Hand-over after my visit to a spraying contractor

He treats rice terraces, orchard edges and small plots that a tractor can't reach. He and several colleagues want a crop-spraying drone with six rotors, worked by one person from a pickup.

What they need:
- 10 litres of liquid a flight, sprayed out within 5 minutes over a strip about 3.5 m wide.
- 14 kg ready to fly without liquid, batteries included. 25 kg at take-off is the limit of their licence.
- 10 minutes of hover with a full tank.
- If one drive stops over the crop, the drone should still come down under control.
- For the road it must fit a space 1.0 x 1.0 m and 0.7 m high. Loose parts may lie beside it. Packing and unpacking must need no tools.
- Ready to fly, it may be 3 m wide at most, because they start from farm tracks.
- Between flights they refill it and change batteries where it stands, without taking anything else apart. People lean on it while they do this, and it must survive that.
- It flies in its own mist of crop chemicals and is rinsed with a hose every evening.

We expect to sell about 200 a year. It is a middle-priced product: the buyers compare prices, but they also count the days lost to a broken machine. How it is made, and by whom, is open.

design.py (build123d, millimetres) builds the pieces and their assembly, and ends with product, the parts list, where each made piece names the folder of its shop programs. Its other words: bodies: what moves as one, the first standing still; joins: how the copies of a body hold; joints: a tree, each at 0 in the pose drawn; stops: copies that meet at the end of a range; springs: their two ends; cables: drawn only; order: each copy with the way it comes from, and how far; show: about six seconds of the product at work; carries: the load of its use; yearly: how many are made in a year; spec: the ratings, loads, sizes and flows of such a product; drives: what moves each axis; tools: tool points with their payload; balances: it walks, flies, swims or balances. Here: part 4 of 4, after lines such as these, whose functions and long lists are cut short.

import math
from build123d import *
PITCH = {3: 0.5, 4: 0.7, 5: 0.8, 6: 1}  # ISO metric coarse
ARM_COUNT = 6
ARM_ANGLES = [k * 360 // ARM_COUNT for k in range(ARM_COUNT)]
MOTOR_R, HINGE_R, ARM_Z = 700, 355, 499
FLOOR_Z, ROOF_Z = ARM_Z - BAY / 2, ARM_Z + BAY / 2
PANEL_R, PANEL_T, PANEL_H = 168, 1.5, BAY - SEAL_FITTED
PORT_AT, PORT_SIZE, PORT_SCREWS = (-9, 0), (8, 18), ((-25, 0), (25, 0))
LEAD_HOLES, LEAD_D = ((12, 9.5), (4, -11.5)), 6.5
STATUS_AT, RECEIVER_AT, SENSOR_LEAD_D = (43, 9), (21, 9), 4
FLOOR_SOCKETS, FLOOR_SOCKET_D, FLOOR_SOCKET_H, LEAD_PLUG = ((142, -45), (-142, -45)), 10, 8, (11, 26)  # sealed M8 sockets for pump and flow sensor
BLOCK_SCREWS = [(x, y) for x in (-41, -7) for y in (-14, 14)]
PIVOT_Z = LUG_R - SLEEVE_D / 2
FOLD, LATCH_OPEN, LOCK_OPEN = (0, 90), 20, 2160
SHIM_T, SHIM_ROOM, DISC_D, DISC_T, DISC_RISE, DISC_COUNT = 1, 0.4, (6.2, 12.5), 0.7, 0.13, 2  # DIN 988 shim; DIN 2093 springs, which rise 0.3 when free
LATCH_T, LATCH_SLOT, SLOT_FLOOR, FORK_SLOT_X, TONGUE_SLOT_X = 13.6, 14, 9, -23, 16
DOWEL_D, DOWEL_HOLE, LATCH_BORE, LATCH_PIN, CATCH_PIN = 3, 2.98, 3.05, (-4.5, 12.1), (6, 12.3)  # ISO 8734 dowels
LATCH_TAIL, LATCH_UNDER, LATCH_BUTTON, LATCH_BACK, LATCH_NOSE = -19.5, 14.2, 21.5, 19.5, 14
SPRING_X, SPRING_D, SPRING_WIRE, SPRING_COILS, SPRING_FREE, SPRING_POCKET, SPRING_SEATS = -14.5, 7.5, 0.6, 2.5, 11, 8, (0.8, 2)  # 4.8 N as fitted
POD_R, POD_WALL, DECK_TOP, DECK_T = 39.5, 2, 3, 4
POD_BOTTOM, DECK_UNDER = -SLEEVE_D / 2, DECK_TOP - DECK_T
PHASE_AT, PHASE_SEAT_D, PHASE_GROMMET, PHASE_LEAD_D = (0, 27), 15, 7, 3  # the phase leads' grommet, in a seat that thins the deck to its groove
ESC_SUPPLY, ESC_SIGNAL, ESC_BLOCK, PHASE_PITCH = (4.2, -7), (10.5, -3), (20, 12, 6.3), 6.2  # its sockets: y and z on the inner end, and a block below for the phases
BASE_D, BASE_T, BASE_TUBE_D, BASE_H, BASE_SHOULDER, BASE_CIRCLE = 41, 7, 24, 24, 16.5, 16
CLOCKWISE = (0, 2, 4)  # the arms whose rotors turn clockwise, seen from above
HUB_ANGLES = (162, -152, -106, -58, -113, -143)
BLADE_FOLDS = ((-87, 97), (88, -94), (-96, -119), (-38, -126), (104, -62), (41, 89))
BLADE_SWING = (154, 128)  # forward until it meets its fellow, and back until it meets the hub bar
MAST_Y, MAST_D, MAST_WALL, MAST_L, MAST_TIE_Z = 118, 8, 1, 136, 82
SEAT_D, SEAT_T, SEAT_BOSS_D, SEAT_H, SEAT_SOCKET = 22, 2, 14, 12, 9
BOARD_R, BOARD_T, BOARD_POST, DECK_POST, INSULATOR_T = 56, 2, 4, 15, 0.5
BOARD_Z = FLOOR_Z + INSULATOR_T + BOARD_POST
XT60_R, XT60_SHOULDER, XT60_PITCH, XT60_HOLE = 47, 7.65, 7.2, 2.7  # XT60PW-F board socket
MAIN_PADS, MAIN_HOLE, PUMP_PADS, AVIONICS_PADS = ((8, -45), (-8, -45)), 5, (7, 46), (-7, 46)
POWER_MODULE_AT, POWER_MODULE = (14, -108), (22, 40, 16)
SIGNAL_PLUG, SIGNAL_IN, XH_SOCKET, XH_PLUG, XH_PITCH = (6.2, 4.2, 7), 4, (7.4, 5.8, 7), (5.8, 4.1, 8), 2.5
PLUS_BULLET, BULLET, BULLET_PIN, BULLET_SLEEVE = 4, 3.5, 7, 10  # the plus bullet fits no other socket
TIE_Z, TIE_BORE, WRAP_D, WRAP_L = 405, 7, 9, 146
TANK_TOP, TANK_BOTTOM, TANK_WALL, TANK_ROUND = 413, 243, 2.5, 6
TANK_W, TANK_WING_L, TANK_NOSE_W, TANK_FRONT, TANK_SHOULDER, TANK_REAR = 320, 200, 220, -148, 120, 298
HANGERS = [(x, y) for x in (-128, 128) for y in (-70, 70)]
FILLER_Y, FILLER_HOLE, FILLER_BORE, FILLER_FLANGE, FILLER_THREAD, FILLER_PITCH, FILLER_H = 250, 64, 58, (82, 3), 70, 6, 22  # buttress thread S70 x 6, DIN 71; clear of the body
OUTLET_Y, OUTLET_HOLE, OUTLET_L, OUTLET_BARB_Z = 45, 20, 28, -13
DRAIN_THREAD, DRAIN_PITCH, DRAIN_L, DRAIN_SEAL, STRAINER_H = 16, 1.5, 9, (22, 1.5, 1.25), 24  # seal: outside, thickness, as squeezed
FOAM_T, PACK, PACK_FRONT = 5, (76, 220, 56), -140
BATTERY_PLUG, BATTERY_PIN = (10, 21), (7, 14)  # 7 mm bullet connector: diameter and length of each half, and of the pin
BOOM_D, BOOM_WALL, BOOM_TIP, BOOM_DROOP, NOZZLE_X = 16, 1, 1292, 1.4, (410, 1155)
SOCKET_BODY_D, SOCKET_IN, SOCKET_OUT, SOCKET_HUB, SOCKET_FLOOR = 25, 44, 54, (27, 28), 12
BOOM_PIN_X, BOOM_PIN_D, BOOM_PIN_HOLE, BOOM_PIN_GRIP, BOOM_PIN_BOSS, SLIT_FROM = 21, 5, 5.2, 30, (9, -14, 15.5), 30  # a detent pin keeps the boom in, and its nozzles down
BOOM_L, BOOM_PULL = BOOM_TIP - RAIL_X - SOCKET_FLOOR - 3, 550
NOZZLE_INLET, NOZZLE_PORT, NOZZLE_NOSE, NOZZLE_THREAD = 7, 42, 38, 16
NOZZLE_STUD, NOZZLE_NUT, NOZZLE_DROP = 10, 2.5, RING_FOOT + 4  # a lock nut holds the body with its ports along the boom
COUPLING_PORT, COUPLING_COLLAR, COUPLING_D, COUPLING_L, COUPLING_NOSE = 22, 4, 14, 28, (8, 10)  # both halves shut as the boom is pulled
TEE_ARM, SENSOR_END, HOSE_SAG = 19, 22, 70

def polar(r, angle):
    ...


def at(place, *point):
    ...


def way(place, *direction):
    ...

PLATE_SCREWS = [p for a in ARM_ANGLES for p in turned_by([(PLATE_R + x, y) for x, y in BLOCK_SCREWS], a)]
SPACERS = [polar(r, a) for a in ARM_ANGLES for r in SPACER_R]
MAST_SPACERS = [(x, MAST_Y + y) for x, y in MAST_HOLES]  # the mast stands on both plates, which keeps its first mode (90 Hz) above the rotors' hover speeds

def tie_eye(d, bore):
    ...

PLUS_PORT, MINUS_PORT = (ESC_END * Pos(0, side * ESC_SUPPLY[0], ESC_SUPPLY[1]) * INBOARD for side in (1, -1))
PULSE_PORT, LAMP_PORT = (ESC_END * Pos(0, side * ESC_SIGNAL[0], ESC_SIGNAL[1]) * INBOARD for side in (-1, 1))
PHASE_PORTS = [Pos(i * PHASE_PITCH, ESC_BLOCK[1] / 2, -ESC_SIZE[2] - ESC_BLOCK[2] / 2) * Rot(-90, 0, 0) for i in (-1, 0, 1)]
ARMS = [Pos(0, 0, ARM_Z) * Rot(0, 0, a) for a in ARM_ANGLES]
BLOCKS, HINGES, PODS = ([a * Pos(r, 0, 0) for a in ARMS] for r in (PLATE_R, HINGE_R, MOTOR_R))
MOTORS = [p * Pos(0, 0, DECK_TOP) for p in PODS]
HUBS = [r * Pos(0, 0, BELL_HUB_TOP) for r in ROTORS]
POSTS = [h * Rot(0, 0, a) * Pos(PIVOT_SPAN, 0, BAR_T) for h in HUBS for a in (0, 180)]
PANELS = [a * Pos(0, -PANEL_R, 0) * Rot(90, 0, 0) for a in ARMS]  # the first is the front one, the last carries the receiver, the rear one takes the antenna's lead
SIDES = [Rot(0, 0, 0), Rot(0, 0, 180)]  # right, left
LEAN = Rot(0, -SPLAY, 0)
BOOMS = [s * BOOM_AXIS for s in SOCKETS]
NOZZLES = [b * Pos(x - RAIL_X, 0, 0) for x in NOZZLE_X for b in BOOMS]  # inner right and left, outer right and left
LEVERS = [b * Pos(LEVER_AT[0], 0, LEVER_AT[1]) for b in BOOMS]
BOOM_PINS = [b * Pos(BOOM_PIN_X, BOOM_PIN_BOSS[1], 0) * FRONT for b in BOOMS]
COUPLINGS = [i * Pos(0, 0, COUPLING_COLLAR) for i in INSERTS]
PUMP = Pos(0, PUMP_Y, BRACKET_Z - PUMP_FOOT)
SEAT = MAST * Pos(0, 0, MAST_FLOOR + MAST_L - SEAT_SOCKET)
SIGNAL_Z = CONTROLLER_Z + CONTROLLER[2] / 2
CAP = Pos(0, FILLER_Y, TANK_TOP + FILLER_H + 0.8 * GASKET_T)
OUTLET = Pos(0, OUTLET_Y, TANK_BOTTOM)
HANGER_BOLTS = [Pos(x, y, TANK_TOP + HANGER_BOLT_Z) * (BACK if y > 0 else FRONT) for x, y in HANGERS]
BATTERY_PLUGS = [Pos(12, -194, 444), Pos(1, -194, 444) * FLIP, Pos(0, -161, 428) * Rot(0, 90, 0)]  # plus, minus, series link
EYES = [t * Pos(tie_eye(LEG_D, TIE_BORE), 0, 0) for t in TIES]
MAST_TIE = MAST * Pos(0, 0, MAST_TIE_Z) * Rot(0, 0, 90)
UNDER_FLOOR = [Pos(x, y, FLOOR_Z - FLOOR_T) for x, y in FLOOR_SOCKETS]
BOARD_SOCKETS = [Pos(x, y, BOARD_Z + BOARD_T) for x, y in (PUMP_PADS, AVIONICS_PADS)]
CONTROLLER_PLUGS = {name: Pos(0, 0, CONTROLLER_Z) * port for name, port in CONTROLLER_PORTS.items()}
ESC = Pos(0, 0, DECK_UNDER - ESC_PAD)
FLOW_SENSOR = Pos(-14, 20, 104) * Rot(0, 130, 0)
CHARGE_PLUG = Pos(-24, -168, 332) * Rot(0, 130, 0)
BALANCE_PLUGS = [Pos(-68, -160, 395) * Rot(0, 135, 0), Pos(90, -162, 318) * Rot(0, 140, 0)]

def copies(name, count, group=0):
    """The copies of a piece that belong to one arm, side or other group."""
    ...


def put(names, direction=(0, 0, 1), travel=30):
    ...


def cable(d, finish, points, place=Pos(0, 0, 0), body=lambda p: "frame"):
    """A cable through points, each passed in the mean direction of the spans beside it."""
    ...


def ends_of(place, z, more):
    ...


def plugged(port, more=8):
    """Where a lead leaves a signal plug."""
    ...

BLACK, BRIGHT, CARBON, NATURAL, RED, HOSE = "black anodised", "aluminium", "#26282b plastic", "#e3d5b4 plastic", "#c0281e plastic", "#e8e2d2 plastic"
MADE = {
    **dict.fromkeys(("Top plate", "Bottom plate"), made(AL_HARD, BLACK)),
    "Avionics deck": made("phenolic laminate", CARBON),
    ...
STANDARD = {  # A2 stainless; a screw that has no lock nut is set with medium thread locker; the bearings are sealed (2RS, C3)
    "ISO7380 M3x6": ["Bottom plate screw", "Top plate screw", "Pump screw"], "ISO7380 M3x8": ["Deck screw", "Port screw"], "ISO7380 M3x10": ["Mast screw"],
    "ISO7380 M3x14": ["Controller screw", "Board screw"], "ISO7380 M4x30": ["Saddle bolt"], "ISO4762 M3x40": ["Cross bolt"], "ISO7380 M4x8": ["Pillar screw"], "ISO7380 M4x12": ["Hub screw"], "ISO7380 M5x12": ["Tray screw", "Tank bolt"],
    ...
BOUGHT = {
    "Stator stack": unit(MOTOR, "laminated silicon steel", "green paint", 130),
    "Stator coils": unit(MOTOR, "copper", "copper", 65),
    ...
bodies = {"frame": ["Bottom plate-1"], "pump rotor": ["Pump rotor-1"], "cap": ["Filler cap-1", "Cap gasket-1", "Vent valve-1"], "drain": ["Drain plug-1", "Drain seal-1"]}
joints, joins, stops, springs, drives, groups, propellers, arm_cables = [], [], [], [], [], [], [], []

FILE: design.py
# Supply: two 6S packs in series, 44.4 V 16 Ah, each with its own protection and fuse; 78 A in hover and 190 A for seconds at full thrust.
# The red anti-spark plug is made last, and pulling it cuts every drive. The packs are charged off the craft, by their own leads and balance plugs;
# the yellow plug is the right pack's charge lead, with shrouded sockets and a 30 A fuse of its own.
#   44.4 V  packs - their flexible 8 AWG leads - three bullet pairs, one of them the series link - main leads (the red one through the power module's sensor) - board
#           board - XT60 - two 14 AWG wires in each arm (32 A at most) - bullets - 60 A speed controller - bullets - three 16 AWG phase leads (36 A at most) - motor
#           board - 3 A fuse - XH plug - M8 socket in the floor - three-core cable down the right leg - pump (1.4 A)
#           board - 2 A fuse - XH plug - power module
#   5 V 3 A power module - flight controller - antenna, receiver, status lamp, service port, and through the other M8 socket the flow sensor; each lead has a keyed plug
#   Signal  flight controller - one lead in each arm - speed controller - pod lamp; flight controller - third pole of the pump's socket.
#           The radio's stop command disarms motors and pump.
# No axis has a brake or an encoder: each controller reads its motor's idle winding.
for k, (arm, hinge, pod_at, motor, hub) in enumerate(zip(ARMS, HINGES, PODS, MOTORS, HUBS)):
    n = k + 1
    one = lambda *names: [f"{name}-{n}" for name in names]
    some = lambda name, count: copies(name, count, k)
    out, across = way(arm, 1, 0, 0), way(arm, 0, 1, 0)
    inward, near, down = [-v for v in out], [-v for v in across], (0, 0, -1)
    cross_bolt, cross_nut = ([f"{name}-{n + i * ARM_COUNT}" for i in range(3)] for name in ("Cross bolt", "Cross nut"))
    blades = copies("Blade CW" if k in CLOCKWISE else "Blade CCW", 2, k // 2)
    liners, top_washers = [f"Wire liner-{n}", f"Wire liner-{n + ARM_COUNT}", f"Pod liner-{n}"], copies("Blade washer", 2, k + ARM_COUNT)
    outer_rings, inner_rings, bushes, blade_bushes = (some(name, 2) for name in ("Bearing outer ring", "Bearing inner ring", "Pivot bush", "Blade bush"))
    inboard_plugs, phase_plugs = [*one("Plus bullet"), some("Bullet plug", 4)[0], *some("Signal plug", 2)], some("Bullet plug", 4)[1:]
    bodies[f"arm {n}"] = [*inboard_plugs, *phase_plugs, *one("Hinge tongue", "Catch pin", "Outer tube", "Pod housing", "Pod bolt", "Pod nut", "Pod cover", "Pod lamp", "Pod grommet", "Thermal pad", "Speed controller",
                               "Motor base", "Stator stack", "Stator coils"), cross_bolt[2], cross_nut[2], *bushes, *outer_rings, *liners[1:],
                          *some("Pod pinch screw", 2), *some("Cover screw", 3), *some("Controller screw", 2), *some("Motor screw", 4)]
    bodies[f"latch {n}"], bodies[f"lock {n}"] = one("Latch"), one("Lock screw")
    bodies[f"rotor {n}"] = [*one("Motor bell", "Magnet ring", "Motor shaft", "Preload washer", "Shaft circlip", "Hub bar", "Cap bar"), *inner_rings,
                            *some("Hub screw", 2), *some("Blade washer", 2), *top_washers, *some("Wave washer", 2), *some("Blade screw", 2)]
    straight = {f"blade {n}{side}": -fold for side, fold in zip("ab", BLADE_FOLDS[k])}
    stowed = {f"rotor {n}": (90 + ARM_ANGLES[k] - HUB_ANGLES[k]) % 360, f"blade {n}a": 90 - BLADE_FOLDS[k][0], f"blade {n}b": -90 - BLADE_FOLDS[k][1]}  # both blades along the arm
    joints += [
        {"name": f"latch {n}", "type": "hinge", "on": "frame", "moves": f"latch {n}", "at": at(hinge, LATCH_PIN[0], 0, LATCH_PIN[1]), "axis": near, "range": [0, LATCH_OPEN],
         "after": {f"lock {n}": LOCK_OPEN}},
        {"name": f"lock {n}", "type": "screw", "on": f"latch {n}", "moves": f"lock {n}", "at": at(hinge, SPRING_X, 0, LATCH_BUTTON), "axis": [0, 0, 1], "pitch": PITCH[4],
         "range": [0, 7200], "comes_out": True},
        {"name": f"fold {n}", "type": "hinge", "on": "frame", "moves": f"arm {n}", "at": at(hinge, 0, 0, PIVOT_Z), "axis": across, "range": list(FOLD),
         "after": {**stowed, f"lock {n}": LOCK_OPEN, f"latch {n}": LATCH_OPEN, **({f"boom {k // 3 + 1}": BOOM_PULL, f"feed {k // 3 + 1}": HOSE_SAG} if k % 3 == 0 else {})},
         "holds_by": one("Latch", "Catch pin")},
        {"name": f"rotor {n}", "type": "hinge", "on": f"arm {n}", "moves": f"rotor {n}", "at": at(motor, 0, 0, 0), "axis": [0, 0, 1]}]
    for i, side in enumerate("ab"):
        name, fold, other = f"blade {n}{side}", BLADE_FOLDS[k][i], f"blade {n}{'ba'[i]}"
        to_left, to_right = BLADE_SWING[::-1] if k in CLOCKWISE else BLADE_SWING
        bodies[name] = [blades[i], blade_bushes[i]]
        joins.append([blade_bushes[i], blades[i], "glue"])
        groups.append({"group": name, "steps": [{"put": [blades[i]]}, put(blade_bushes[i])]})
        joints.append({"name": name, "type": "hinge", "on": f"rotor {n}", "moves": name, "at": at(POSTS[2 * k + i], 0, 0, 0), "axis": [0, 0, 1],
                       "range": [-to_right - fold, to_left - fold], "after": {other: straight[other]}, "holds_by": [top_washers[i], blades[i]]})
    stops += [{"joint": f"fold {n}", "at": end, "between": one("Hinge tongue", "Hinge fork")} for end in FOLD]
    springs.append({"copy": f"Latch spring-{n}", "from": ["frame", at(hinge, SPRING_X, 0, SLOT_FLOOR - SPRING_SEATS[0])], "to": [f"latch {n}", at(hinge, SPRING_X, 0, LATCH_UNDER + SPRING_SEATS[1])]})
    drives.append({"joint": f"rotor {n}", "by": one("Stator stack", "Magnet ring"), "rated": 1.2, "peak": 2, "speed": 5800 * 6, "brake": False})
    joins += [[*one(a, b), how] for a, b, how in (
        ("Inner tube", "Root block", "glue"), ("Arm seal", "Inner tube", "press"), ("Inner tube", "Hinge fork", "glue"), ("Outer tube", "Hinge tongue", "glue"), ("Outer tube", "Pod housing", "clamp"),
        ("Latch pin", "Hinge fork", "press"), ("Catch pin", "Hinge tongue", "press"), ("Stator stack", "Motor base", "glue"), ("Magnet ring", "Motor bell", "glue"),
        ("Motor shaft", "Motor bell", "press"), ("Pod lamp", "Pod housing", "glue"), ("Arm plug", "Arm socket", "press"))]  # a plug is held by its sprung contacts
    joins += [[f"Arm socket-{n}", "Distribution board-1", "solder"], *[[p, f"Speed controller-{n}", "press"] for p in inboard_plugs + phase_plugs], *[[b, f"Hinge tongue-{n}", "press"] for b in bushes],
              *[[w, c, "glue"] for w, c in zip(liners, one("Hinge fork", "Hinge tongue", "Pod housing"))],
              *[[r, f"Motor base-{n}", "press"] for r in outer_rings]]  # the inner rings slide on the shaft, and the wave washer preloads them
    groups += [
        {"group": f"bell {n}", "steps": [{"put": one("Motor bell")}, put(one("Motor shaft"), travel=40), put(one("Magnet ring"), down)]},
        {"group": f"motor {n}", "steps": [{"put": one("Motor base")}, put(one("Stator stack", "Stator coils")), put([outer_rings[0], inner_rings[0]], down),
                                          put([outer_rings[1], inner_rings[1]]), put(one("Preload washer")), put(f"@bell {n}", travel=40), put(one("Shaft circlip"), down)]},
        {"group": f"tongue {n}", "steps": [{"put": one("Hinge tongue")}, put(bushes[0], near), put(bushes[1], across), put(one("Catch pin"), near, 40), put(liners[1], out, 55)]},
        {"group": f"fork {n}", "steps": [{"put": one("Hinge fork")}, put(liners[0], inward, 55)]},
        {"group": f"root {n}", "steps": [{"put": one("Root block")}, put(one("Inner tube"), out, 60), put(f"@fork {n}", out, 45),
                                         put(cross_bolt[:2], near, 50), put(cross_nut[:2], across, 15)]},
        {"group": f"arm {n}", "steps": [
            {"put": one("Pod housing")}, put(liners[2], inward, 65), put(one("Pod grommet")), put(f"@motor {n}"), put(some("Motor screw", 4), down), put(one("Thermal pad"), down), put(one("Speed controller"), down),
            put(some("Controller screw", 2), down), put(one("Outer tube"), inward, 55), put(one("Pod bolt"), travel=55), put(one("Pod nut"), down),
            put(f"@tongue {n}", inward, 45), put(cross_bolt[2], near, 50), put(cross_nut[2], across, 15), put(f"@root {n}", inward),
            put(one("Pivot shim"), down, 20), put(one("Pivot pin"), near, 45), *[put(s, across, 15) for s in some("Disc spring", DISC_COUNT)], put(one("Pivot nut"), across, 15),
            put(one("Latch spring")), put(one("Latch")), put(one("Latch pin"), near, 40), put(one("Lock screw")),
            *[{"put": plugs, "path": [[(BULLET_PIN + 0.5) * v for v in side], [0, 0, -30]]} for plugs, side in ((inboard_plugs, inward), (phase_plugs, across))],
            put(one("Arm seal"), inward, 60), put(one("Pod lamp"), down), put(one("Pod cover"), down), put(some("Cover screw", 3), down)]}]
    propellers += [put(one("Hub bar")), put(some("Hub screw", 2)), put(some("Blade washer", 2)), *[put(f"@blade {n}{side}", travel=40) for side in "ab"], put(top_washers), put(some("Wave washer", 2)),
                   put(one("Cap bar")), put(some("Blade screw", 2))]
    on = lambda p: f"arm {n}" if p[0] > HINGE_R else "frame"
    esc_at, board_z = Pos(MOTOR_R, 0, 0) * ESC, BOARD_Z + BOARD_T + 4.1 - ARM_Z
    for side, colour, port in ((1, RED, PLUS_PORT), (-1, "black rubber", MINUS_PORT)):
        arm_cables.append(cable(3.5, colour, [
            (XT60_R + 16, side * 3.6, board_z), (72, side * 3.8, board_z), (100, side * 6.5, -8), (122, side * 6.5, -3), (165, side * 2.2, 4.2), (173, side * 2.2, 4.2), (190, side * 2.2, 4.2), (310, side * 2.2, 4.2),
            (330, side * 2, 0.6), (HINGE_R - 9, side * 2, 0.6), (HINGE_R + 9, side * 2, 0.6), (373, side * 2, 0.6), (392, side * 2.2, 4.2),
            *[(x, side * 2.2, z) for x, z in ((425, -10), (460, 6), (495, -10), (530, 6), (565, -10))], (600, side * 4, -4), (635, side * 4, -8),
            (655, side * 2.1, -8.8), (663, side * 2.2, -8.8), *ends_of(esc_at * port, BULLET_SLEEVE + 1, -1)], arm, on))
    arm_cables.append(cable(2.4, "grey plastic", [
        *plugged(arm.inverse() * CONTROLLER_PLUGS[f"arm {n}"]), (55, 0, SIGNAL_Z - ARM_Z), (100, 6, 10), (122, 6, 9), (165, 0, 7.8), (173, 0, 7.8), (190, 0, 7.8), (310, 0, 7.8), (330, 0, 4.4), (HINGE_R - 9, 0, 4.4),
        (HINGE_R + 9, 0, 4.4), (373, 0, 4.4), (392, 0, 7.8), *[(x, 0, z) for x, z in ((425, -6.5), (460, 10), (495, -6.5), (530, 10), (565, -6.5))], (600, 3, 2), (635, 4, -3),
        (655, 0, -5), (663, -0.6, -4.8), (671, -6.5, -4), *plugged(esc_at * PULSE_PORT, 1)[::-1]], arm, on))
    for angle, colour, port in zip((150, 270, 30), (RED, "yellow plastic", "blue plastic"), PHASE_PORTS):
        x, y = (centre + off for centre, off in zip(PHASE_AT, polar(0.6 * PHASE_LEAD_D, angle)))
        arm_cables.append({"d": PHASE_LEAD_D, "finish": colour, "through": [[f"arm {n}", at(pod_at * ESC * port, 0, 0, BULLET_SLEEVE), across],
                           *[[f"arm {n}", at(pod_at, x, y, z), [0, 0, 1]] for z in (DECK_UNDER - 2, DECK_TOP + BASE_T - 3)]]})
    arm_cables.append({"d": 1.5, "finish": "white plastic", "through": [[f"arm {n}", at(pod_at, -29, ESC_SIGNAL[0], POD_BOTTOM), [0, 0, 1]],
                                                                         [f"arm {n}", plugged(pod_at * ESC * LAMP_PORT)[0], out]]})

joints += [{"name": "pump", "type": "hinge", "on": "frame", "moves": "pump rotor", "at": at(PUMP, 0, 0, 0), "axis": [1, 0, 0]},
           {"name": "filler cap", "type": "screw", "on": "frame", "moves": "cap", "at": at(CAP, 0, 0, 0), "axis": [0, 0, 1], "pitch": FILLER_PITCH, "range": [0, 1080], "comes_out": True},
           {"name": "drain plug", "type": "screw", "on": "frame", "moves": "drain", "at": at(OUTLET, 0, 0, -OUTLET_L), "axis": [0, 0, -1], "pitch": DRAIN_PITCH, "range": [0, 2160], "comes_out": True}]
drives.append({"joint": "pump", "by": ["Pump motor-1", "Pump rotor-1"], "rated": 0.15, "peak": 0.3, "speed": 3000 * 6, "brake": False})
WALLS = ["Front panel-1", "Side panel-1", "Side panel-2", "Receiver panel-2", "Side panel-3", "Receiver panel-1"]
BAY_PLUGS = [f"Signal plug-{2 * ARM_COUNT + i + 1}" for i in range(len(CONTROLLER_PLUGS))]
joins += [
    ["Mast-1", "Mast base-1", "glue"], ["Antenna-1", "Antenna seat-1", "glue"], ["Damping tape-1", "Avionics deck-1", "glue"], ["Flight controller-1", "Damping tape-1", "glue"],
    ["Power module-1", "Bottom plate-1", "glue"], ["Status lamp-1", "Front panel-1", "glue"], ["Receiver-1", "Receiver panel-1", "glue"], ["Battery foam-1", "Battery tray-1", "glue"],
    *[[p, "Bottom plate-1", "glue"] for p in WALLS], *[[s, p, "glue"] for s, p in zip(copies("Panel seal", ARM_COUNT), WALLS)],
    *[[s, "Distribution board-1", "solder"] for s in copies("Board socket", 2)], *[[f"Board plug-{i}", f"Board socket-{i}", "press"] for i in (1, 2)],
    *[[p, "Flight controller-1", "press"] for p in BAY_PLUGS],
    ["Filler neck-1", "Tank-1", "weld"], ["Tank outlet-1", "Tank-1", "weld"], *[[c, "Tank-1", "weld"] for c in copies("Tank boss", 4) + copies("Hanger boss", 4) + copies("Lashing eye", 2)], ["Filler basket-1", "Filler neck-1", "rests"],
    *[[f"Foot-{i + 1}", f"Skid-{i // 2 + 1}", "press"] for i in range(4)],
    *[[f"Boom plug-{i}", f"Boom tube-{i}", "press"] for i in (1, 2)], *[[f"Lever nut-{i}", f"Boom socket-{i}", "glue"] for i in (1, 2)],
    *[[f"Tube clamp-{i + 1}", f"Boom tube-{i % 2 + 1}" if i < 4 else "Cross tube-1", "clamp"] for i in range(6)],
    *[[c, "Hoop-1", "tie"] for c in copies("Leg tie", 3)], ["Leg tie-2", "Cable wrap-1", "tie"], ["Leg tie-3", "Cable wrap-1", "tie"], ["Mast tie-1", "Mast-1", "tie"],
    *[[s, p, "tie"] for s in copies("Battery strap", 2) for p in copies("Battery pack", 2)],
    # barbs hold the hoses on tank and pump; in a push-in port a collet and an O-ring do
    *[[f"{hose}-1", f"{fitting}-1", "press"] for hose, *fittings in (("Suction hose", "Tank outlet", "Pump head"), ("Pump hose", "Pump head", "Flow sensor"),
      ("Sensor hose", "Flow sensor", "Hose tee"), ("Left hose", "Hose tee"), ("Right hose", "Hose tee")) for fitting in fittings],
    *[[f"{side} hose-1", f"Coupling body-{i}", "press"] for i, side in ((1, "Right"), (2, "Left"))], *[[f"Coupling insert-{i}", f"Through nozzle body-{i}", "press"] for i in (1, 2)],
    *[[f"Boom hose-{i}", f"{body} nozzle body-{i}", "press"] for i in (1, 2) for body in ("Through", "End")],
    *[[c, "Suction hose-1", "clamp"] for c in copies("Suction clip", 2)], ["Pump hose clip-1", "Pump hose-1", "clamp"],
    ["Anti-spark plug-1", "Anti-spark socket-1", "press"], *[[f"Battery plug-{i}", f"Battery socket-{i}", "press"] for i in (1, 2)],  # sprung bullets
]

DOWNWARD, FORWARD, REARWARD = (0, 0, -1), (0, -1, 0), (0, 1, 0)
gear, boom_steps = [], []
for i, side in enumerate(SIDES):
    n, leg_down, out = i + 1, way(side * LEAN, 0, 0, -1), way(BOOMS[i], 1, 0, 0)
    tees = lambda name, first: [f"{name}-{first + 2 * i + j}" for j in (1, 2)]
    ends = [way(side, 0, -1, 0), way(side, 0, 1, 0)]
    nozzles = [f"Through nozzle body-{n}", f"End nozzle body-{n}"]
    groups += [
        {"group": f"rail {n}", "steps": [{"put": [f"Rail-{n}"]}, put(f"Boom socket-{n}", ends[0], 130), put(f"Rail bolt-{n}", travel=40), put(f"Rail nut-{n}", DOWNWARD),
                                         *[put(t, e, 35) for t, e in zip(tees("Tube tee", 0), ends)], put(tees("Spigot screw", 0), [-v for v in leg_down])]},
        {"group": f"skid {n}", "steps": [{"put": [f"Skid-{n}"]}, *[put(t, e, 80) for t, e in zip(tees("Tube tee", 4), ends)], put(tees("Tee screw", 4), leg_down, 40),
                                         *[put(f, e, 50) for f, e in zip(copies("Foot", 2, i), ends)]]},
        *[group for j, body in zip((n, n + 2), nozzles) for group in (
            {"group": f"nozzle body {j}", "steps": [{"put": [body]}, put(f"Nozzle nut-{j}", way(BOOMS[i], 0, 0, 1)), put(f"Nozzle tip-{j}", way(BOOMS[i], 0, 0, -1))]},
            {"group": f"nozzle {j}", "steps": [{"put": [f"Tube clamp-{j}"]}, put(f"@nozzle body {j}", way(BOOMS[i], 0, 0, -1))]})],
        {"group": f"boom {n}", "steps": [{"put": [f"Boom tube-{n}"]}, put(f"@nozzle {n}", [-v for v in out], 280), put(f"@nozzle {n + 2}", out, 200),
                                         put([f"Clamp screw-{n}", f"Clamp screw-{n + 2}"], way(BOOMS[i], 0, 0, 1)), put(f"Boom plug-{n}", out), put(f"Coupling insert-{n}", [-v for v in out], 15)]}]
    bodies[f"boom {n}"] = [f"Boom tube-{n}", f"Boom plug-{n}", f"Boom hose-{n}", f"Coupling insert-{n}", *nozzles,
                           *[f"{name}-{j}" for name in ("Tube clamp", "Clamp screw", "Nozzle nut", "Nozzle tip") for j in (n, n + 2)]]
    bodies[f"lever {n}"], bodies[f"pin {n}"], bodies[f"coupling {n}"] = [f"Boom lever-{n}"], [f"Boom pin-{n}", f"Pin ring-{n}"], [f"Coupling body-{n}"]
    joints += [{"name": f"lever {n}", "type": "screw", "on": "frame", "moves": f"lever {n}", "at": at(LEVERS[i], 0, 0, 0), "axis": ends[0], "pitch": PITCH[4], "range": [0, 4000], "comes_out": True},
               {"name": f"pin {n}", "type": "slide", "on": "frame", "moves": f"pin {n}", "at": at(BOOM_PINS[i], 0, 0, 0), "axis": ends[0], "range": [0, BOOM_PIN_GRIP + 10],
                "comes_out": True, "holds_by": [f"Boom pin-{n}", f"Boom socket-{n}"]},  # its ball keeps it in until it is pulled
               {"name": f"boom {n}", "type": "slide", "on": "frame", "moves": f"boom {n}", "at": at(BOOMS[i], SOCKET_FLOOR, 0, 0), "axis": out, "range": [0, BOOM_PULL],
                "after": {f"lever {n}": 360, f"pin {n}": BOOM_PIN_GRIP + 1}, "comes_out": True, "holds_by": [f"Boom socket-{n}", f"Boom tube-{n}"]},  # the coupling's latch is pressed first
               {"name": f"feed {n}", "type": "hinge", "on": "frame", "moves": f"coupling {n}", "at": at(COUPLINGS[i], 0, 0, 3 * COUPLING_L), "axis": ends[1], "range": [0, HOSE_SAG],
                "after": {f"boom {n}": BOOM_PULL}, "flexes": f"{('Right', 'Left')[i]} hose-1"}]  # once it is parted, the hose hangs out of the folding arm's way
    gear += [put(f"@rail {n}", leg_down, 220), *[put(s, e, 40) for s, e in zip(tees("Tee screw", 0), ends)],
             put(f"@skid {n}", leg_down, 40), *[put(s, e) for s, e in zip(tees("Spigot screw", 4), ends)]]
    boom_steps += [put(f"@boom {n}", out, 50), put(f"Lever nut-{n}", ends[1], 15), put(f"Boom lever-{n}", ends[0], 30), put(bodies[f"pin {n}"], ends[0], 40),
                   put(f"Coupling body-{n}", [-v for v in out], 15)]
groups += [
    {"group": "board", "steps": [{"put": ["Distribution board-1"]}, put(copies("Arm socket", 6) + copies("Board socket", 2))]},
    {"group": "cap", "steps": [{"put": ["Filler cap-1"]}, put("Cap gasket-1", DOWNWARD), put("Vent valve-1")]},
    {"group": "drain", "steps": [{"put": ["Drain plug-1"]}, put("Drain seal-1", travel=60)]},
    {"group": "tray", "steps": [{"put": ["Battery tray-1"]}, put("Battery foam-1"), {"put": copies("Battery strap", 2), "in_place": "threaded"}]},
    {"group": "tank", "steps": [{"put": ["Tank-1"]},
                                *[{"put": [f"Hanger boss-{i + 1}"], "path": [[0, 0, -66], [-x, 0, 0], [0, TANK_SHOULDER - y, 0], [0, FILLER_Y - TANK_SHOULDER, 36], [0, 0, 80]]} for i, (x, y) in enumerate(HANGERS)],
                                put(copies("Tank boss", 4)), put(copies("Lashing eye", 2), FORWARD), put("Filler neck-1"), put("Filler basket-1", travel=70), put("@cap"), put("Tank outlet-1", DOWNWARD), put("@drain", DOWNWARD, 60),
                                put("@tray", travel=120), put(copies("Tray screw", 4), travel=50)]},
    {"group": "pump unit", "steps": [{"put": ["Pump motor-1", "Pump rotor-1"]}, put("Pump head-1", (-1, 0, 0)), put(copies("Pump head screw", 4), (-1, 0, 0), 55),
                                     put("Pump switch-1", (-1, 0, 0)), put(copies("Switch screw", 2), (-1, 0, 0))]},
    {"group": "pump", "steps": [{"put": ["Cross tube-1"]}, put("Tube clamp-5", (-1, 0, 0), 180), put("Tube clamp-6", (1, 0, 0), 180), put(["Clamp screw-5", "Clamp screw-6"], DOWNWARD),
                                put("Pump bracket-1", travel=60), put(copies("Bracket screw", 2)), put("@pump unit", DOWNWARD, 80), put(copies("Pump screw", 4))]},
    {"group": "front panel", "steps": [{"put": ["Front panel-1"]}, put(copies("Panel grommet", 2), FORWARD), put("Service port-1", REARWARD), put(copies("Port screw", 2), FORWARD),
                                       put("Status lamp-1", FORWARD), {"put": copies("Lead tie", 2), "in_place": "tied"}]},
]
floor_screws = copies("Bottom plate screw", len(PLATE_SCREWS + SPACERS + MAST_SPACERS))
order = [
    *groups, {"put": ["Bottom plate-1"]}, put(copies("Floor socket", 2), DOWNWARD), put(copies("Socket nut", 2)),
    *[step for i, screw in enumerate(floor_screws[len(PLATE_SCREWS):]) for step in (put(f"Plate spacer-{i + 1}"), put(screw, DOWNWARD))],
    *[step for k in range(ARM_COUNT) for step in (put(f"@arm {k + 1}", travel=60), put(copies("Bottom plate screw", len(BLOCK_SCREWS), k), DOWNWARD))],
    put("Board insulator-1", travel=50), put(copies("Board post", 4)), put("@board", travel=50), put(copies("Deck post", 4)), put(copies("Board screw", 4), DOWNWARD),
    *[put(f"Arm plug-{k + 1}", way(a, 1, 0, 0), 10) for k, a in enumerate(ARMS)], put(copies("Board plug", 2)), put("Avionics deck-1"), put(copies("Deck screw", 4)), put("Damping tape-1"),
    put("Flight controller-1"), *[put(plug, way(port, 0, 0, 1), 10) for plug, port in zip(BAY_PLUGS, CONTROLLER_PLUGS.values())], put("Power module-1", travel=50),
    # for hoops, tank and gear the frame lies upside down in a cradle, so that each piece rests where it is laid
    *[step for i in range(2) for step in (put(copies("Hoop clamp", 2, i), DOWNWARD), put(f"Hoop-{i + 1}", DOWNWARD), put(copies("Hoop clamp", 2, i + 2), DOWNWARD), put(copies("Hoop screw", 2, i), DOWNWARD, 45))],
    *[step for i in range(1, 5) for step in (put(f"Gear pillar-{i}", travel=50), put(f"Hoop screw-{i + 4}", DOWNWARD, 45))],
    {"put": copies("Leg tie", 3), "in_place": "tied"}, {"put": ["Cable wrap-1"], "in_place": "wound"}, put(copies("Lead plug", 2), DOWNWARD),
    *[step for i in range(1, 5) for step in (put(f"Tank hanger-{i}", DOWNWARD), put(f"Tank bolt-{i}", travel=50))], put("@tank", DOWNWARD, 400),
    *[put(f"Hanger {part}-{i + 1}", way(bolt, 0, 0, side), travel) for i, bolt in enumerate(HANGER_BOLTS) for part, side, travel in (("bolt", 1, 30), ("nut", -1, 12))],
    *gear, put("@pump", DOWNWARD, 60), put(copies("Saddle cap", 2), DOWNWARD), put(copies("Saddle bolt", 4), travel=32), put(copies("Saddle nut", 4), DOWNWARD, 10), *boom_steps,
    *[{"put": [f"{name}-1"], "in_place": "threaded"} for name in ("Suction hose", "Pump hose")], {"put": [*copies("Suction clip", 2), "Pump hose clip-1"], "in_place": "opened"},
    put("Flow sensor-1", way(FLOW_SENSOR, 0, 0, 1), 15), {"put": ["Sensor hose-1"], "in_place": "threaded"}, put("Hose tee-1", travel=15),
    {"put": ["Left hose-1", "Right hose-1", *copies("Boom hose", 2)], "in_place": "threaded"},
    put("@front panel", travel=50), put(WALLS[1:], travel=50), put("Receiver-1", way(PANELS[-1], 0, 0, 1)), put("Antenna grommet-1", REARWARD), put(copies("Panel seal", ARM_COUNT)),
    put("Top plate-1"), put(copies("Top plate screw", 36) + copies("Pillar screw", 4)), put("Mast base-1"), put(copies("Mast screw", 3), travel=40), put("Mast-1", travel=40),
    put("Antenna seat-1"), put(copies("Mast set screw", 2), REARWARD), put("Antenna-1"), {"put": ["Mast tie-1"], "in_place": "tied"},
    put(copies("Pod pinch screw", 2 * ARM_COUNT)),  # each pod is first set level with the top plate
    *propellers, put(copies("Battery pack", 2), FORWARD, 260), put(["Anti-spark socket-1", *copies("Battery socket", 2)], FORWARD, 50),
    put("Battery plug-2", (1, 0, 0), 16), put("Battery plug-1", DOWNWARD, 16), put("Anti-spark plug-1", travel=16),
    put(["Charge plug-1", *copies("Balance plug", 2)], FORWARD),
]

BOARD_TOP, SUPPLY_Z = BOARD_Z + BOARD_T, FLOOR_Z + POWER_MODULE[2] / 2
red_hole, black_hole = ([x, -PANEL_R - 1, ARM_Z + z] for x, z in LEAD_HOLES)
module_x = POWER_MODULE_AT[0]
cables = [
    *arm_cables,
    cable(LEAD_D, RED, [*ends_of(BATTERY_PLUGS[0], BATTERY_PLUG[1], 6), (12, -192, 495), (12, -176, red_hole[2] - 0.5), red_hole, (12, -160, red_hole[2]), (module_x, -133, SUPPLY_Z + 3), (module_x, -128, SUPPLY_Z + 2)]),
    cable(LEAD_D, RED, [(module_x, -88, SUPPLY_Z + 2), (module_x, -84, SUPPLY_Z + 3), (10, -66, 501), (8, -47, 490), (*MAIN_PADS[0], BOARD_TOP)]),
    cable(LEAD_D, "black rubber", [*ends_of(BATTERY_PLUGS[1], -BATTERY_PLUG[1], -3), (2.5, -187, 481), (4, -175, black_hole[2] - 0.3), black_hole, (4, -160, black_hole[2]), (-6, -120, 490), (-8, -68, 504), (-8, -47, 490), (*MAIN_PADS[1], BOARD_TOP)]),
    cable(3, "black rubber", [*ends_of(BOARD_SOCKETS[1], XH_PLUG[2] + 1.5, 2), (-18, 54, 503), (-50, 50, 498), (-70, 10, 497), (-62, -45, 496), (-22, -82, 485), (-4, -100, 482), (module_x - 11, -100, 482)]),
    cable(3, "grey plastic", [*plugged(CONTROLLER_PLUGS["supply"]), (15, -75, SIGNAL_Z), (module_x + 6, -94, 498), (module_x + 6, -95, FLOOR_Z + 16)]),
    cable(SENSOR_LEAD_D, "black rubber", [*plugged(CONTROLLER_PLUGS["antenna"]), (-12, 70, SIGNAL_Z), (-20, 120, 508), *ends_of(PANELS[3] * Pos(*RECEIVER_AT, 0), -8, 13), (-21, 181, 509), (-19, 189, 517), (-14, 178, 525.5),
                                          (-7, 155, 524.5), (-2, 137, 531), (0, 128.5, 552), *ends_of(MAST_TIE * Pos(tie_eye(MAST_D, SENSOR_LEAD_D), 0, 0), -6, 12), (0, 126, 638), *ends_of(SEAT * Pos(0, SEAT_D / 2 + 3, 0), 2, SEAT_H - 2)]),
    cable(3, "black rubber", [*plugged(CONTROLLER_PLUGS["port"]), (-14, -90, 514), (-11, -150, 501), at(PANELS[0], *PORT_AT, -6)]),
    cable(2.4, "black rubber", [*plugged(CONTROLLER_PLUGS["lamp"]), (30, -100, 514), at(PANELS[0], *STATUS_AT, -12), at(PANELS[0], *STATUS_AT, PANEL_T)]),
    cable(2.4, "black rubber", [*plugged(CONTROLLER_PLUGS["receiver"]), (-95, -75, 512), at(PANELS[-1], *RECEIVER_AT, -12), at(PANELS[-1], *RECEIVER_AT, PANEL_T)]),
    cable(1.5, "grey plastic", [*plugged(CONTROLLER_PLUGS["pump"]), (100, -38, 509), (132, -45, 504), *ends_of(UNDER_FLOOR[0] * Pos(0, -2, 0), FLOOR_SOCKET_H + 5, -5)]),
    cable(3, "black rubber", [*ends_of(BOARD_SOCKETS[0], XH_PLUG[2] + 1.5, 2), (20, 55, 504), (62, 42, 504), (84, 0, 501), (128, -36, 501), *ends_of(UNDER_FLOOR[0] * Pos(0, 1, 0), FLOOR_SOCKET_H + 5, -5)]),
    cable(3, "black rubber", [*plugged(CONTROLLER_PLUGS["flow"]), (-90, -15, 505), (-128, -38, 501), *ends_of(UNDER_FLOOR[1], FLOOR_SOCKET_H + 5, -5)]),
    cable(5.5, "black rubber", [*ends_of(UNDER_FLOOR[0], -3 - LEAD_PLUG[1], -6), (154, -62, 425), (175, -96, 434), (176, -122, 438), (168, -133, 424),
                                *ends_of(EYES[0], 5, -10), (166, -132, 330), (140, -118, 265), (90, -85, 234), (50, -50, 210), at(PUMP, 35, 0, 4)]),

    cable(SENSOR_LEAD_D, "black rubber", [*ends_of(UNDER_FLOOR[1], -3 - LEAD_PLUG[1], -6), (-145, -66, 424), (-141, -102, 425), (-149, -126, 423), *ends_of(EYES[1], 5, -10), *ends_of(EYES[2], WRAP_L / 2 + 5, -10), *ends_of(EYES[2], 5, -10),
                                          (-171, -106, 228), (-168, -40, 228), (-166, 0, 238), (-152, 24, 226), (-115, 18, 213), (-65, 26, 210), (-38, 48, 170), at(FLOW_SENSOR, 0, 26, 0), at(FLOW_SENSOR, 0, 10, 0)]),
    # the pressure switch's leads, under the pump's head
    *[cable(1.8, colour, [at(PUMP, x, y, z) for x, z in ((-85, -23), (-84.5, -26), (-76, -32), (-50, -30.5), (-30, -29), (-22, -26), (-20, -21))]) for y, colour in ((-10, RED), (-8, "black rubber"))],
    # the packs' own leads, and the cord across them
    *[cable(LEAD_D, colour, [(x, PACK_FRONT, 406), (x, -146, 406), ((x + 2 * plug.position.X) / 3, -174, 405), *ends_of(Pos(plug.position), -BATTERY_PLUG[1] - 2, 2)])
      for x, colour, plug in zip((12, -12), (RED, "black rubber"), BATTERY_PLUGS)],
    *[cable(LEAD_D, "black rubber", [(side * 46, PACK_FRONT, 428), (side * 45.5, -143, 428), (side * 39, -156, 428), *ends_of(BATTERY_PLUGS[2], side * (BATTERY_PLUG[1] + 3), -side * 3)]) for side in (-1, 1)],
    *[cable(4, colour, [(x + 11, PACK_FRONT, 395), (x + 10.5, -145, 395), (x + 2, -164, 384), (x - 4, -168, 360), at(CHARGE_PLUG, x - 2, 0, -6), at(CHARGE_PLUG, x - 2, 0, 0)]) for x, colour in ((5, RED), (-1, "black rubber"))],
    cable(4, "white plastic", [(-70, PACK_FRONT, 428), (-71, -146, 427), (-77, -160, 412), *ends_of(BALANCE_PLUGS[0], -4, 4)]),
    *[cable(1.6, colour, [(68 + x, PACK_FRONT, 422), (68 + x, -146, 421), (70 + 1.5 * x, -162, 400), (72 + 2 * x, -162, 355), *ends_of(BALANCE_PLUGS[1] * Pos(-x, 0, 0), -6, 6)])
      for x, colour in ((-4, "black rubber"), (-2, "black rubber"), (0, "grey plastic"), (2, "black rubber"), (4, RED))],
    cable(2.5, RED, [(-228, -140, 332), (-226, -140, 375), (-175, -131, 412), (-110, -152, 420), (0, -143, 420), (110, -152, 422), (165, -131, 422), (200, -135, 424), (217, -135, 412), (200, -135, 402), (172, -130, 417)]),
    cable(2.5, RED, [(122, -150.5, 424), (147, -141, 439), (173, -134, 457)]),
]

UNFOLDED = {f"blade {k + 1}{side}": -fold for k in range(ARM_COUNT) for side, fold in zip("ab", BLADE_FOLDS[k])}
spin = lambda turns: {f"rotor {k + 1}": 360 * turns * (-1 if k in CLOCKWISE else 1) for k in range(ARM_COUNT)}

product = {
    "name": "Six-rotor crop spraying drone, 10 litres",
    "yearly": 200,
    "pieces": {**{name: {"folder": name.lower().replace(" ", "_"), **piece} for name, piece in MADE.items()},
               **{name: {"bought": size, "finish": "stainless steel"} for size, names in STANDARD.items() for name in names}, **BOUGHT},
    "bodies": bodies,
    "joins": joins,
    "joints": joints,
    "stops": stops,
    "springs": springs,
    "drives": drives,
    "tools": [{"on": "Tank-1", "at": [0, 17, 328], "payload_kg": 10}],
    "balances": True,
    "cables": cables,
    "order": order,
    "carries": [{"on": ["Tank-1"], "newtons": 100}],
    "show": [{"move": {"lock 5": LOCK_OPEN}, "seconds": 0.3}, {"move": {"latch 5": LATCH_OPEN}, "seconds": 0.2}, {"move": {"fold 5": FOLD[1]}, "seconds": 0.7},
             {"move": {"fold 5": 0}, "seconds": 0.7}, {"move": {"latch 5": 0}, "seconds": 0.2}, {"move": {"lock 5": 0}, "seconds": 0.3},
             {"move": UNFOLDED, "seconds": 1.2}, {"move": spin(1), "seconds": 1}, {"move": {**spin(6), "pump": 1800}, "seconds": 2.5, "steady": True}],
    "spec": {"grams": 14000,
             "size": [2 * BOOM_TIP, None, 682], "volts": 44.4, "watts": 3450, "run_hours": 0.17,
             "loads": [{"on": "Pod housing-1", "newtons": 82, "way": [0, 0, 1], "at": at(MOTORS[0], 0, 0, 0)},
                       {"on": "Pod housing-1", "newtons": 104, "way": [0, 0, -1], "at": at(MOTORS[0], 0, 0, 0)}],  # a hand that leans on a pod until the full craft tips
             "flows": [{"of": "water", "bar": 3.5, "in": [0, OUTLET_Y, TANK_BOTTOM - 5], "out": at(n, 0, 0, -NOZZLE_DROP - NOZZLE_NOSE - 18), "bore": 3} for n in NOZZLES[2:]]},
}
